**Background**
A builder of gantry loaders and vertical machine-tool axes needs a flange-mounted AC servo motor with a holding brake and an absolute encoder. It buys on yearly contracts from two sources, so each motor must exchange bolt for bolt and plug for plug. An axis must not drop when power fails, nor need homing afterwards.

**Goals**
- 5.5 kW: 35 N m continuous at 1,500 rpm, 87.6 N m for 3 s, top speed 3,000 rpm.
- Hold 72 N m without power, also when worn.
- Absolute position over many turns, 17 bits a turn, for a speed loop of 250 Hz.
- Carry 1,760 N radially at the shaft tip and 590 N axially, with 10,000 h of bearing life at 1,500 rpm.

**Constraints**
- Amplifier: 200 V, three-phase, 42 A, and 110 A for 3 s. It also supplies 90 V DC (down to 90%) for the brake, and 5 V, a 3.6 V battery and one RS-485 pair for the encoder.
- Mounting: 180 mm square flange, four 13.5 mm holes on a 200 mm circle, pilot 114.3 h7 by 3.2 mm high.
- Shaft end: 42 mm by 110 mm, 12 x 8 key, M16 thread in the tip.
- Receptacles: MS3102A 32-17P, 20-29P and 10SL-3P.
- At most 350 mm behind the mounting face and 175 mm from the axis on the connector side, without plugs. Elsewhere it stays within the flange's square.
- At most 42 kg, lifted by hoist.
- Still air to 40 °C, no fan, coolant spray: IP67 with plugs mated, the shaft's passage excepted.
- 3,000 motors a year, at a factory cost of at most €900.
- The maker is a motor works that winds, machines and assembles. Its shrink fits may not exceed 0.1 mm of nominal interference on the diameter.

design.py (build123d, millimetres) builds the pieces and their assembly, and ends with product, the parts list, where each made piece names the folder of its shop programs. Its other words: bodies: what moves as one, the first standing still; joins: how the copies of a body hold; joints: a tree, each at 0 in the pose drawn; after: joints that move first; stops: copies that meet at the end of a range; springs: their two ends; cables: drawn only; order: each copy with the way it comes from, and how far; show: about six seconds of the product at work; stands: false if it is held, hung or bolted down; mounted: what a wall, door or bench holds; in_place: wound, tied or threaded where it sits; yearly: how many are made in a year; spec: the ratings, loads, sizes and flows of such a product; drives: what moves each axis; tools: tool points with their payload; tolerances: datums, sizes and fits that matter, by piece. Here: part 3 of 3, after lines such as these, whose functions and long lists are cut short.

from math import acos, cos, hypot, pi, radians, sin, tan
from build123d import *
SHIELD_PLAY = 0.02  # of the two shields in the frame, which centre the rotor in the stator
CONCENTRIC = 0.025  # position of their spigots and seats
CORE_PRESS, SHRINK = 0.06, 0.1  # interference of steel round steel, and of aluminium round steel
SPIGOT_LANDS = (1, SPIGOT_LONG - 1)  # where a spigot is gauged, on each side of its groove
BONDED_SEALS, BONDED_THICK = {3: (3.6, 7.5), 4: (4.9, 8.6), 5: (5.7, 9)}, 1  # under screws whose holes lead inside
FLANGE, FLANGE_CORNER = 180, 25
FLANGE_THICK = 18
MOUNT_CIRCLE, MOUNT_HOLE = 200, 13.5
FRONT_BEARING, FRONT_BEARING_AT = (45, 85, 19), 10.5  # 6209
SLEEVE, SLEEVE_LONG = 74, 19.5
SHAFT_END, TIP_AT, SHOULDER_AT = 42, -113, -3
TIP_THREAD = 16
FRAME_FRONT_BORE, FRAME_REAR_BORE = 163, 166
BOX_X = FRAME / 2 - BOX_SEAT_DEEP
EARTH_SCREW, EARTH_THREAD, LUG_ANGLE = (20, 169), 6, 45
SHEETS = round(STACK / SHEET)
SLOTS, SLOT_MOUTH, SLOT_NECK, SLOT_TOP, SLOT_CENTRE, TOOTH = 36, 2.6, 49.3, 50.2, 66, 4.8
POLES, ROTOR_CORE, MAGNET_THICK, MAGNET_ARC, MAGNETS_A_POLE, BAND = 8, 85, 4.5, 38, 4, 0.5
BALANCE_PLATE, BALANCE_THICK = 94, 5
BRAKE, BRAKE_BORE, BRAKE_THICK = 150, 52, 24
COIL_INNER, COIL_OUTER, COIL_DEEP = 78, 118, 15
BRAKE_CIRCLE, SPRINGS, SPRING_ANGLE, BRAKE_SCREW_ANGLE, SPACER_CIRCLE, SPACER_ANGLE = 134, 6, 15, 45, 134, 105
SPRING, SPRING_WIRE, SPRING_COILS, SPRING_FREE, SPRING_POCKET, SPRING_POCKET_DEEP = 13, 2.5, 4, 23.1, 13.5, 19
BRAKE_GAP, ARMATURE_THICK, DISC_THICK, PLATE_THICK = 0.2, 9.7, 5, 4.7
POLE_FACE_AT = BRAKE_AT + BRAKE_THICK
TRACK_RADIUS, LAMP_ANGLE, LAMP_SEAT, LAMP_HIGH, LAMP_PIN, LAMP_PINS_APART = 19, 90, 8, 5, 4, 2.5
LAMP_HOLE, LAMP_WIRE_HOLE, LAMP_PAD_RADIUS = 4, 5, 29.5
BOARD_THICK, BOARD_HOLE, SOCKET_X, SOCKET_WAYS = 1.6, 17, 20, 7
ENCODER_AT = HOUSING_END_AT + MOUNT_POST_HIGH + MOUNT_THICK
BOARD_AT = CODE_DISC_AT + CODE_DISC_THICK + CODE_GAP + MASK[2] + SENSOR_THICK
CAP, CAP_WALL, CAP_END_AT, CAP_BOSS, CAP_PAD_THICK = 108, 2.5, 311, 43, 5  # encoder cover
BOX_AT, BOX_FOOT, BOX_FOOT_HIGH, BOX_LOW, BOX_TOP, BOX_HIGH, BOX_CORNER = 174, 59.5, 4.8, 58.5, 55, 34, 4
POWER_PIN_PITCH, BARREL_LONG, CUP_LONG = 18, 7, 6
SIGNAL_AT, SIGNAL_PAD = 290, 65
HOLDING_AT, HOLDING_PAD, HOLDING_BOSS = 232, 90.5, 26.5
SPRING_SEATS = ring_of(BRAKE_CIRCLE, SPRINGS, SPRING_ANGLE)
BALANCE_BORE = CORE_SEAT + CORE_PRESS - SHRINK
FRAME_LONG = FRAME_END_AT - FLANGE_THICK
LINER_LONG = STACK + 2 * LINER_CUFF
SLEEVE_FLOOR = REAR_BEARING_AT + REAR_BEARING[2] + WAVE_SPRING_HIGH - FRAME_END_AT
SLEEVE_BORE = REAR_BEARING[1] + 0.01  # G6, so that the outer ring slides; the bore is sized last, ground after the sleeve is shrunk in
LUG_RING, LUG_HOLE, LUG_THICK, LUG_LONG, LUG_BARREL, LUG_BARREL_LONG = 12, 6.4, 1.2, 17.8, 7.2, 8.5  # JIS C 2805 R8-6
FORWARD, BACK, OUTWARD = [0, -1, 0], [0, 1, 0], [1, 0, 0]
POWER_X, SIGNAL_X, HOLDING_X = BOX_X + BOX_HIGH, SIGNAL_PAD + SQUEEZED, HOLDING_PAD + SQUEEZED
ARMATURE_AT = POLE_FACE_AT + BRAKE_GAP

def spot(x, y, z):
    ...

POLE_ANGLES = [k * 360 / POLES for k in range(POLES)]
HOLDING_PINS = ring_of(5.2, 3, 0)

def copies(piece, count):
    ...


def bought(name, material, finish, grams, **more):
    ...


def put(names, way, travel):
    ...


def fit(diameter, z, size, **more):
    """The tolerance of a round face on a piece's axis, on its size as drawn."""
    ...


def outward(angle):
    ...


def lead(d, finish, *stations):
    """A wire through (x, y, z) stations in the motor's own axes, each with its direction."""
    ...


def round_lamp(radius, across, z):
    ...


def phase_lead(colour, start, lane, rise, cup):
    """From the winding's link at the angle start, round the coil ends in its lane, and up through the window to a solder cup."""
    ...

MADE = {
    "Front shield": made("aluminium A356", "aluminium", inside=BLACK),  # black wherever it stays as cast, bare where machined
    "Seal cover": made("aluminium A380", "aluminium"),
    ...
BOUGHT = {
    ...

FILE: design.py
    **{f"{name} screw seal": bought("bonded seal U {} x {} x 1, steel and NBR".format(*BONDED_SEALS[size]), "steel", "zinc steel", 0.2)
       for name, size in (("Retainer", 5), ("Cover", 4), ("Box", 4), ("Receptacle", 3))},
}

STATOR_SHEETS, ROTOR_SHEETS = copies("Stator lamination", SHEETS), [*copies("Rotor lamination", SHEETS - 1), "Rotor end lamination-1"]
LINERS, WEDGES, MAGNETS = copies("Slot liner", SLOTS), copies("Slot wedge", SLOTS), copies("Magnet", POLES * MAGNETS_A_POLE)
FRONT_RINGS = ["Front bearing inner ring-1", "Front bearing outer ring-1"]
REAR_RINGS = ["Rear bearing inner ring-1", "Rear bearing outer ring-1"]
ENCODER_RINGS = list(zip(copies("Encoder bearing inner ring", 2), copies("Encoder bearing outer ring", 2)))
POWER_CUPS, SIGNAL_CUPS, HOLDING_CUPS = (x - BARREL_LONG - CUP_LONG for x in (POWER_X, SIGNAL_X, HOLDING_X))
OUT, REARWARD = (1, 0, 0), (0, 0, 1)
LOOP_AT = BOARD_AT + 13.5
# The ways of the 8 mm2 leads, on bends of three diameters' radius
LEAD_RADIUS, LEAD_LANES = 79.6, (188.2, 193, 196)
STEEP_RISE = [((74.5, 21.9, 187.7), (0.32, -0.95, -0.03)), ((90.1, 9.2, 185.4), (0.98, -0.13, -0.12))]
SLANT_RISE = [((76.1, 19.9, 193.3), (0.16, -1, 0)), ((81.8, 8.4, 190.4), (0.64, -0.63, -0.45)), ((89.2, 4.2, 182.2), (0.5, -0.06, -0.87)),
              ((96.5, 7.1, 169.8), (0.69, 0.27, -0.67))]
LUG_WAY = (0, -sin(radians(LUG_ANGLE)), -cos(radians(LUG_ANGLE)))
LUG_END = (BOX_X + LUG_BARREL / 2, EARTH_SCREW[0] + LUG_LONG * LUG_WAY[1], EARTH_SCREW[1] + LUG_LONG * LUG_WAY[2])
EARTH_BOW = [((90.8, -6, 151.7), (-0.08, -0.97, 0.1)), ((90.1, -15.3, 156.1), (-0.05, -0.71, 0.71)), ((90.3, -19.9, 165.5), (0.09, -0.11, 0.91)),
             ((92.4, -18, 175.2), (0.36, 0.45, 0.83)), ((98.6, -12.2, 181.5), (0.77, 0.54, 0.31))]

product = {
    "name": "AC servo motor, 180 mm flange, 5.5 kW, with brake and absolute encoder",
    "yearly": 3000,
    "pieces": {**{name: {"folder": name.lower().replace(" ", "_"), **piece} for name, piece in MADE.items()}, **BOUGHT},
    "bodies": {
        "housing": ["Front shield-1"],
        "rotor": ["Shaft-1", "Key-1", *copies("Balance plate", 2), *ROTOR_SHEETS, *MAGNETS, "Magnet band-1", FRONT_RINGS[0], REAR_RINGS[0],
                  "Brake hub-1", "Hub key-1", "Bearing circlip-1", "Hub circlip-1", "Encoder hub-1", "Code disc-1", "Encoder hub screw-1",
                  "Encoder hub washer-1", "Encoder key-1", "Encoder shim-1", "Turn magnet-1", *[inner for inner, _ in ENCODER_RINGS],
                  "Friction disc-1"],  # the disc also floats 0.1 along its spline when the brake opens
        "armature": ["Armature-1"],
    },
    "joins": [
        # Seams in the rim's notches run along the whole stack, and are left out of the shapes
        *[[a, b, "weld"] for a, b in zip(STATOR_SHEETS, STATOR_SHEETS[1:])],
        # The frame grips the whole welded stack, for which its two end sheets are named; the bond has no thickness
        *[[sheet, "Frame-1", "press"] for sheet in (STATOR_SHEETS[0], STATOR_SHEETS[-1])],
        ["Stator key-1", "Frame-1", "glue"],  # the compound also fills its play in the stack
        *[[insulator, "Stator winding-1", "glue"] for insulator in LINERS + WEDGES],  # the varnish dip
        *[[liner, STATOR_SHEETS[0], "glue"] for liner in LINERS],  # the varnish bonds them to every sheet
        *[[ring, "Shaft-1", "press"] for ring in (*ROTOR_SHEETS, *copies("Balance plate", 2), FRONT_RINGS[0], REAR_RINGS[0], "Key-1")],
        # A magnet is glued to all the sheets under it, and the band to all the magnets
        *[[piece, ROTOR_SHEETS[(2 * (k // POLES) + 1) * SHEETS // (2 * MAGNETS_A_POLE)], "glue"] for k, piece in enumerate(MAGNETS)],
        ["Magnet band-1", MAGNETS[0], "glue"],
        ["Oil seal-1", "Seal cover-1", "press"],
        ["Dust seal-1", "Brake housing-1", "press"],
        ["Lead grommet-1", "Frame-1", "press"],
        ["Bearing sleeve-1", "Rear shield-1", "press"],
        ["Brake coil-1", "Brake body-1", "glue"],
        ["Stator snap ring-1", "Frame-1", "snap"],
        ["Bearing circlip-1", "Shaft-1", "snap"],
        ["Hub circlip-1", "Shaft-1", "snap"],
        *[[inner, "Encoder hub-1", "press"] for inner, _ in ENCODER_RINGS],  # the second is pressed on until the play is out of both
        *[[outer, "Encoder base-1", "glue"] for _, outer in ENCODER_RINGS],
        *[[dowel, "Encoder base-1", "press"] for dowel in copies("Board dowel", 2)],
        ["Code disc-1", "Encoder hub-1", "glue"],
        ["Turn magnet-1", "Encoder hub-1", "glue"],
        ["Encoder lamp-1", "Encoder base-1", "glue"],
        ["Encoder sensor-1", "Encoder board-1", "solder"],
        ["Board socket-1", "Encoder board-1", "solder"],
        ["Board plug-1", "Board socket-1", "press"],
        *[[f"{name} dust cap-1", f"{name} receptacle-1", "press"] for name in ("Power", "Encoder", "Brake")],
        ["Label-1", "Frame-1", "glue"],
        # All screws in metal but the earth screw are also set with medium thread locker
    ],
    "joints": [
        {"name": "shaft", "type": "hinge", "on": "housing", "moves": "rotor", "at": spot(0, 0, FRONT_BEARING_AT), "axis": FORWARD,
         "after": {"brake": BRAKE_GAP}},
        # The coil pulls the armature on to the brake body; the springs push it back on to the disc.
        {"name": "brake", "type": "slide", "on": "housing", "moves": "armature", "at": spot(0, 0, ARMATURE_AT), "axis": FORWARD,
         "range": [0, BRAKE_GAP]},
    ],
    "stops": [{"joint": "brake", "at": 0, "between": ["Armature-1", "Friction disc-1"]},
              {"joint": "brake", "at": BRAKE_GAP, "between": ["Armature-1", "Brake body-1"]}],
    "springs": [{"copy": f"Brake spring-{k + 1}", "from": ["housing", spot(*p, POLE_FACE_AT - SPRING_POCKET_DEEP)],
                 "to": ["armature", spot(*p, ARMATURE_AT)]} for k, p in enumerate(SPRING_SEATS)],
    # 36 turns a phase in 0.75 T (hot magnets) give 0.9 N m per ampere: enough for 35 N m at 42 A and 87.6 N m at 110 A.
    # The winding induces 165 V at 3000 rpm, the top speed. One magnet is named for all 32
    "drives": [{"joint": "shaft", "by": ["Stator winding-1", MAGNETS[0]], "rated": 35, "peak": 87.6, "speed": 18000, "brake": True}],
    "tools": [{"on": "Shaft-1", "at": spot(0, 0, TIP_AT), "payload_kg": 179}],  # the permitted radial load of 1760 N, as a weight
    # Supply rails, all from the amplifier's cabinet, which also holds their fuses, the overload guard and the stop button's contactor:
    #   200 V, 3 phases, 42 A rated, 110 A for 3 s: power receptacle pins A, B, C -> three 8 mm2 leads -> winding; pin D -> earth screw.
    #   90 V DC, 0.27 A, from the brake rectifier: brake receptacle pins A, B -> two 0.5 mm2 leads -> brake coil.
    #   5 V, 0.1 A, and a 3.6 V battery, 10 uA: encoder receptacle -> screened 6-core harness -> board plug. The same harness carries
    #   the two-way RS-485 pair, its screen is frame ground, and two wires from the board feed the lamp.
    # The stop button opens the contactor and the brake's supply, so the springs close the brake.
    # The power receptacle is soldered 30 mm above its box, before the rotor goes in. The earth lead's bow gives that length, and so do the
    # phase leads, which then span the open rear end; they are drawn back through the window and laced round the coil ends.
    # The brake leads are 40 mm longer, for soldering, and lie in the gap round the brake body
    "cables": [
        phase_lead("red rubber", 180, LEAD_LANES[0], STEEP_RISE, 1),
        phase_lead("white rubber", 150, LEAD_LANES[1], SLANT_RISE, -1),
        phase_lead("black rubber", -150, LEAD_LANES[1], SLANT_RISE, -1),
        lead(4.5, "green rubber", (LUG_END, LUG_WAY), *EARTH_BOW, ((POWER_CUPS, -POWER_PIN_PITCH / 2, BOX_AT + POWER_PIN_PITCH / 2), OUT)),
        *[lead(1.6, "yellow rubber", ((COIL_OUTER / 2 - 0.2, y * 0.45, HOLDING_AT), OUT), ((BRAKE / 2 - 4, y * 0.45, HOLDING_AT), OUT),
               ((HOLDING_CUPS, y, HOLDING_AT + z), OUT)) for z, y in HOLDING_PINS[1:]],
        # The harness lies in one loop over the board, so that the cover comes off far enough to pull the plug.
        lead(4, "grey rubber", ((SOCKET_X + 8.2, 0, BOARD_AT + BOARD_THICK + 2.6), OUT), ((42.5, 7.6, LOOP_AT - 6), (0.5, 0.8, 0.3)),
             ((9, 46.5, LOOP_AT + 2), (-1, 0.17, -0.1)), ((-25, 8, LOOP_AT), (0, -1, 0)), ((-2, -15, LOOP_AT), OUT),
             ((27, -7, LOOP_AT - 2), (1, 0.3, -0.25)), ((SIGNAL_CUPS, 0, SIGNAL_AT), OUT)),
        *[lead(0.7, colour, (round_lamp(TRACK_RADIUS, side * LAMP_PINS_APART / 2, ENCODER_AT + LAMP_HIGH - LAMP_PIN), (0, 0, -1)),
               (round_lamp((TRACK_RADIUS + LAMP_PAD_RADIUS) / 2, side * LAMP_PINS_APART / 2, ENCODER_AT - 4), round_lamp(1, 0, 0)),
               (round_lamp(LAMP_PAD_RADIUS, side * LAMP_PINS_APART / 2, ENCODER_AT + 1), REARWARD),
               (round_lamp(LAMP_PAD_RADIUS, side * LAMP_PINS_APART / 2, BOARD_AT), REARWARD))
          for colour, side in (("red rubber", 1), ("black rubber", -1))],
    ],

    "order": [
        {"group": "stator", "steps": [
            {"put": STATOR_SHEETS[:1]},
            *[put(sheet, BACK, 1) for sheet in STATOR_SHEETS[1:]],
            put(LINERS, BACK, LINER_LONG),
            {"put": ["Stator winding-1"], "in_place": "wound"},
            put(WEDGES, FORWARD, LINER_LONG + 20)]},
        {"group": "rotor core", "steps": [{"put": [ROTOR_SHEETS[-2]]}, *[put(sheet, FORWARD, 1) for sheet in ROTOR_SHEETS[-3::-1]]]},  # in the die
        {"group": "seal cover", "steps": [{"put": ["Seal cover-1"]}, {"put": ["Seal cover O-ring-1"], "in_place": "opened"}]},
        {"group": "rotor", "steps": [
            {"put": ["Shaft-1"]},
            put("Balance plate-1", BACK, 251),
            put("@rotor core", BACK, 246),
            put(ROTOR_SHEETS[-1], BACK, 107),
            put("Balance plate-2", BACK, 106),
            *[put(piece, outward(POLE_ANGLES[k % POLES]), 15) for k, piece in enumerate(MAGNETS)],
            {"put": ["Magnet band-1"], "in_place": "wound"},
            put("Bearing retainer-1", FORWARD, 150),
            put(FRONT_RINGS, FORWARD, 145),
            put("Bearing circlip-1", FORWARD, 125),  # over a sleeve that covers the seal's track
            put(REAR_RINGS, BACK, 99),
            put("Front shield-1", FORWARD, 145),
            put("Bearing shim-1", FORWARD, 125),
            put("@seal cover", FORWARD, 125),
            put(copies("Retainer screw seal", 4), FORWARD, 15),
            put(copies("Retainer screw", 4), FORWARD, 40),
            {"put": ["Front O-ring-1"], "in_place": "opened"}]},
        {"group": "rear shield", "steps": [
            {"put": ["Rear shield-1"]},
            put("Bearing sleeve-1", FORWARD, 25),  # its bore is then ground, true to the shield's spigot
            put("Wave spring-1", FORWARD, 25),
            {"put": ["Rear O-ring-1", "Housing O-ring-1"], "in_place": "opened"}]},
        {"group": "brake magnet", "steps": [{"put": ["Brake body-1"]}, put("Brake coil-1", BACK, 20)]},
        {"group": "spindle", "steps": [
            {"put": ["Encoder hub-1"]},
            put("Encoder shim-1", FORWARD, 15),
            put(list(ENCODER_RINGS[1]), FORWARD, 15),
            put("Encoder spacer-1", FORWARD, 12),
            put(list(ENCODER_RINGS[0]), FORWARD, 8)]},
        {"group": "board", "steps": [{"put": ["Encoder board-1"]}, put("Encoder sensor-1", FORWARD, 10), put("Board socket-1", BACK, 10)]},
        {"group": "encoder", "steps": [
            {"put": ["Encoder base-1"]},
            put(copies("Board dowel", 2) + ["Encoder lamp-1"], BACK, 20),
            put("@spindle", BACK, 22),
            put("Code disc-1", BACK, 10),
            put("Turn magnet-1", BACK, 10),
            put("@board", BACK, 10),
            put(copies("Board screw", 3), BACK, 15),
            put("Encoder mount-1", FORWARD, 10),
            put(copies("Mount screw", 2), FORWARD, 15)]},
        {"group": "cover", "steps": [
            {"put": ["Encoder cover-1"]},
            put("Encoder receptacle gasket-1", OUTWARD, 10),
            put("Encoder receptacle-1", OUTWARD, 20),
            put(copies("Receptacle screw seal", 4), OUTWARD, 25),
            put(copies("Encoder receptacle screw", 4), OUTWARD, 30)]},
        {"put": ["Frame-1"]},
        put("@stator", BACK, 190),  # into the heated frame, its keyway under the frame's slot
        put("Stator key-1", OUTWARD, 10),
        put("Stator snap ring-1", BACK, 30),
        put(["Lead grommet-1", "Earth lug-1"], OUTWARD, 10),
        put("Earth lock washer-1", OUTWARD, 10),
        put("Earth screw-1", OUTWARD, 15),
        put("Box gasket-1", OUTWARD, 15),
        put("Connector box-1", OUTWARD, 15),
        put("Power receptacle gasket-1", OUTWARD, 10),
        put("Power receptacle-1", OUTWARD, 30),
        put(copies("Box screw seal", 4), OUTWARD, 30),
        put(copies("Box screw", 4), OUTWARD, 50),
        put("@rotor", FORWARD, 290),
        put(copies("Frame screw", 4), FORWARD, 45),
        put("@rear shield", BACK, 95),
        put(copies("Rear shield screw", 4), BACK, 35),
        put("Hub key-1", OUTWARD, 15),
        put("@brake magnet", BACK, 70),
        put(copies("Brake screw", 3), BACK, 35),
        put("Brake hub-1", BACK, 55),
        put("Hub circlip-1", BACK, 30),
        put(copies("Brake spring", SPRINGS), BACK, 25),
        put(copies("Brake spacer", 3), BACK, 15),
        put("Armature-1", BACK, 45),
        put("Friction disc-1", BACK, 40),
        put("Brake plate-1", BACK, 30),
        put(copies("Brake plate screw", 3), BACK, 30),
        put("Brake housing-1", BACK, 70),
        put(copies("Housing screw", 4), BACK, 55),
        put("Dust seal-1", BACK, 20),
        put("Encoder key-1", OUTWARD, 10),
        put("@encoder", BACK, 25),
        put("Encoder hub washer-1", BACK, 10),
        put(["Encoder hub screw-1", *copies("Encoder screw", 2)], BACK, 35),  # current then holds the rotor on a pole, and the zero is stored
        put("Board plug-1", OUTWARD, 10),
        put("Cover gasket-1", BACK, 35),
        put("@cover", BACK, 35),
        put(copies("Cover screw seal", 4), BACK, 45),
        put(copies("Cover screw", 4), BACK, 50),
        put("Brake receptacle gasket-1", OUTWARD, 10),
        put("Brake receptacle-1", OUTWARD, 20),
        put(copies("Brake receptacle screw", 4), OUTWARD, 30),
        put("Oil seal-1", FORWARD, 125),
        put("Key-1", FORWARD, 95),
        put([f"{name} dust cap-1" for name in ("Power", "Encoder", "Brake")], OUTWARD, 30),
        put(copies("Eyebolt", 2) + ["Label-1"], OUTWARD, 20),
    ],
    "show": [
        {"move": {"brake": BRAKE_GAP}, "seconds": 0.4},
        {"move": {"shaft": 90}, "seconds": 0.8},
        {"move": {"shaft": -180}, "seconds": 1.2},
        {"move": {"shaft": 720}, "seconds": 2.2, "steady": True},
        {"move": {"shaft": 0}, "seconds": 1.4},
        {"move": {"brake": 0}, "seconds": 0.4},
    ],
    "tolerances": {
        "Front shield": {"features": [fit(FRAME_FRONT_BORE - SHIELD_PLAY, FLANGE_THICK + z, "js6", position=CONCENTRIC) for z in SPIGOT_LANDS]},
        "Frame": {"features": [fit(FRAME_FRONT_BORE, SPIGOT_LANDS[1], "JS6", position=CONCENTRIC),
                               fit(FRAME_REAR_BORE, FRAME_LONG - SPIGOT_LANDS[1], "JS6", position=CONCENTRIC)]},
        "Rear shield": {"features": [*(fit(FRAME_REAR_BORE - SHIELD_PLAY, -z, "js6", position=CONCENTRIC) for z in SPIGOT_LANDS),
                                     fit(SLEEVE, SLEEVE_FLOOR - SLEEVE_LONG / 2, "H6")]},
        # Aluminium round steel keeps its grip when hot only in these close bands.
        "Bearing sleeve": {"features": [fit(SLEEVE + SHRINK, SLEEVE_LONG / 2, "js6"), fit(SLEEVE_BORE, SLEEVE_LONG / 2, "H6")]},
        "Balance plate": {"features": [fit(BALANCE_BORE, BALANCE_THICK / 2, "JS7")]},
    },
    "stands": False,
    "mounted": ["Front shield-1"],
    "spec": {
        "grams": 35000,
        "size": [None, CAP_END_AT - TIP_AT, FLANGE],
        "volts": 200, "watts": 5500, "ip": 67,  # watts at the shaft; IP67 with mated plugs, and not at the oil seal
        "mates": [["Front shield-1", f"PCD {MOUNT_CIRCLE}"], ["Shaft-1", f"M{TIP_THREAD}"]],
        "loads": [{"on": "Shaft-1", "newtons": 1760, "way": [0, 0, -1], "at": spot(0, 0, TIP_AT)},
                  {"on": "Shaft-1", "newtons": 590, "way": BACK, "at": spot(0, 0, TIP_AT)},
                  {"joint": "shaft", "newton_metres": 87.6}],
    },
}
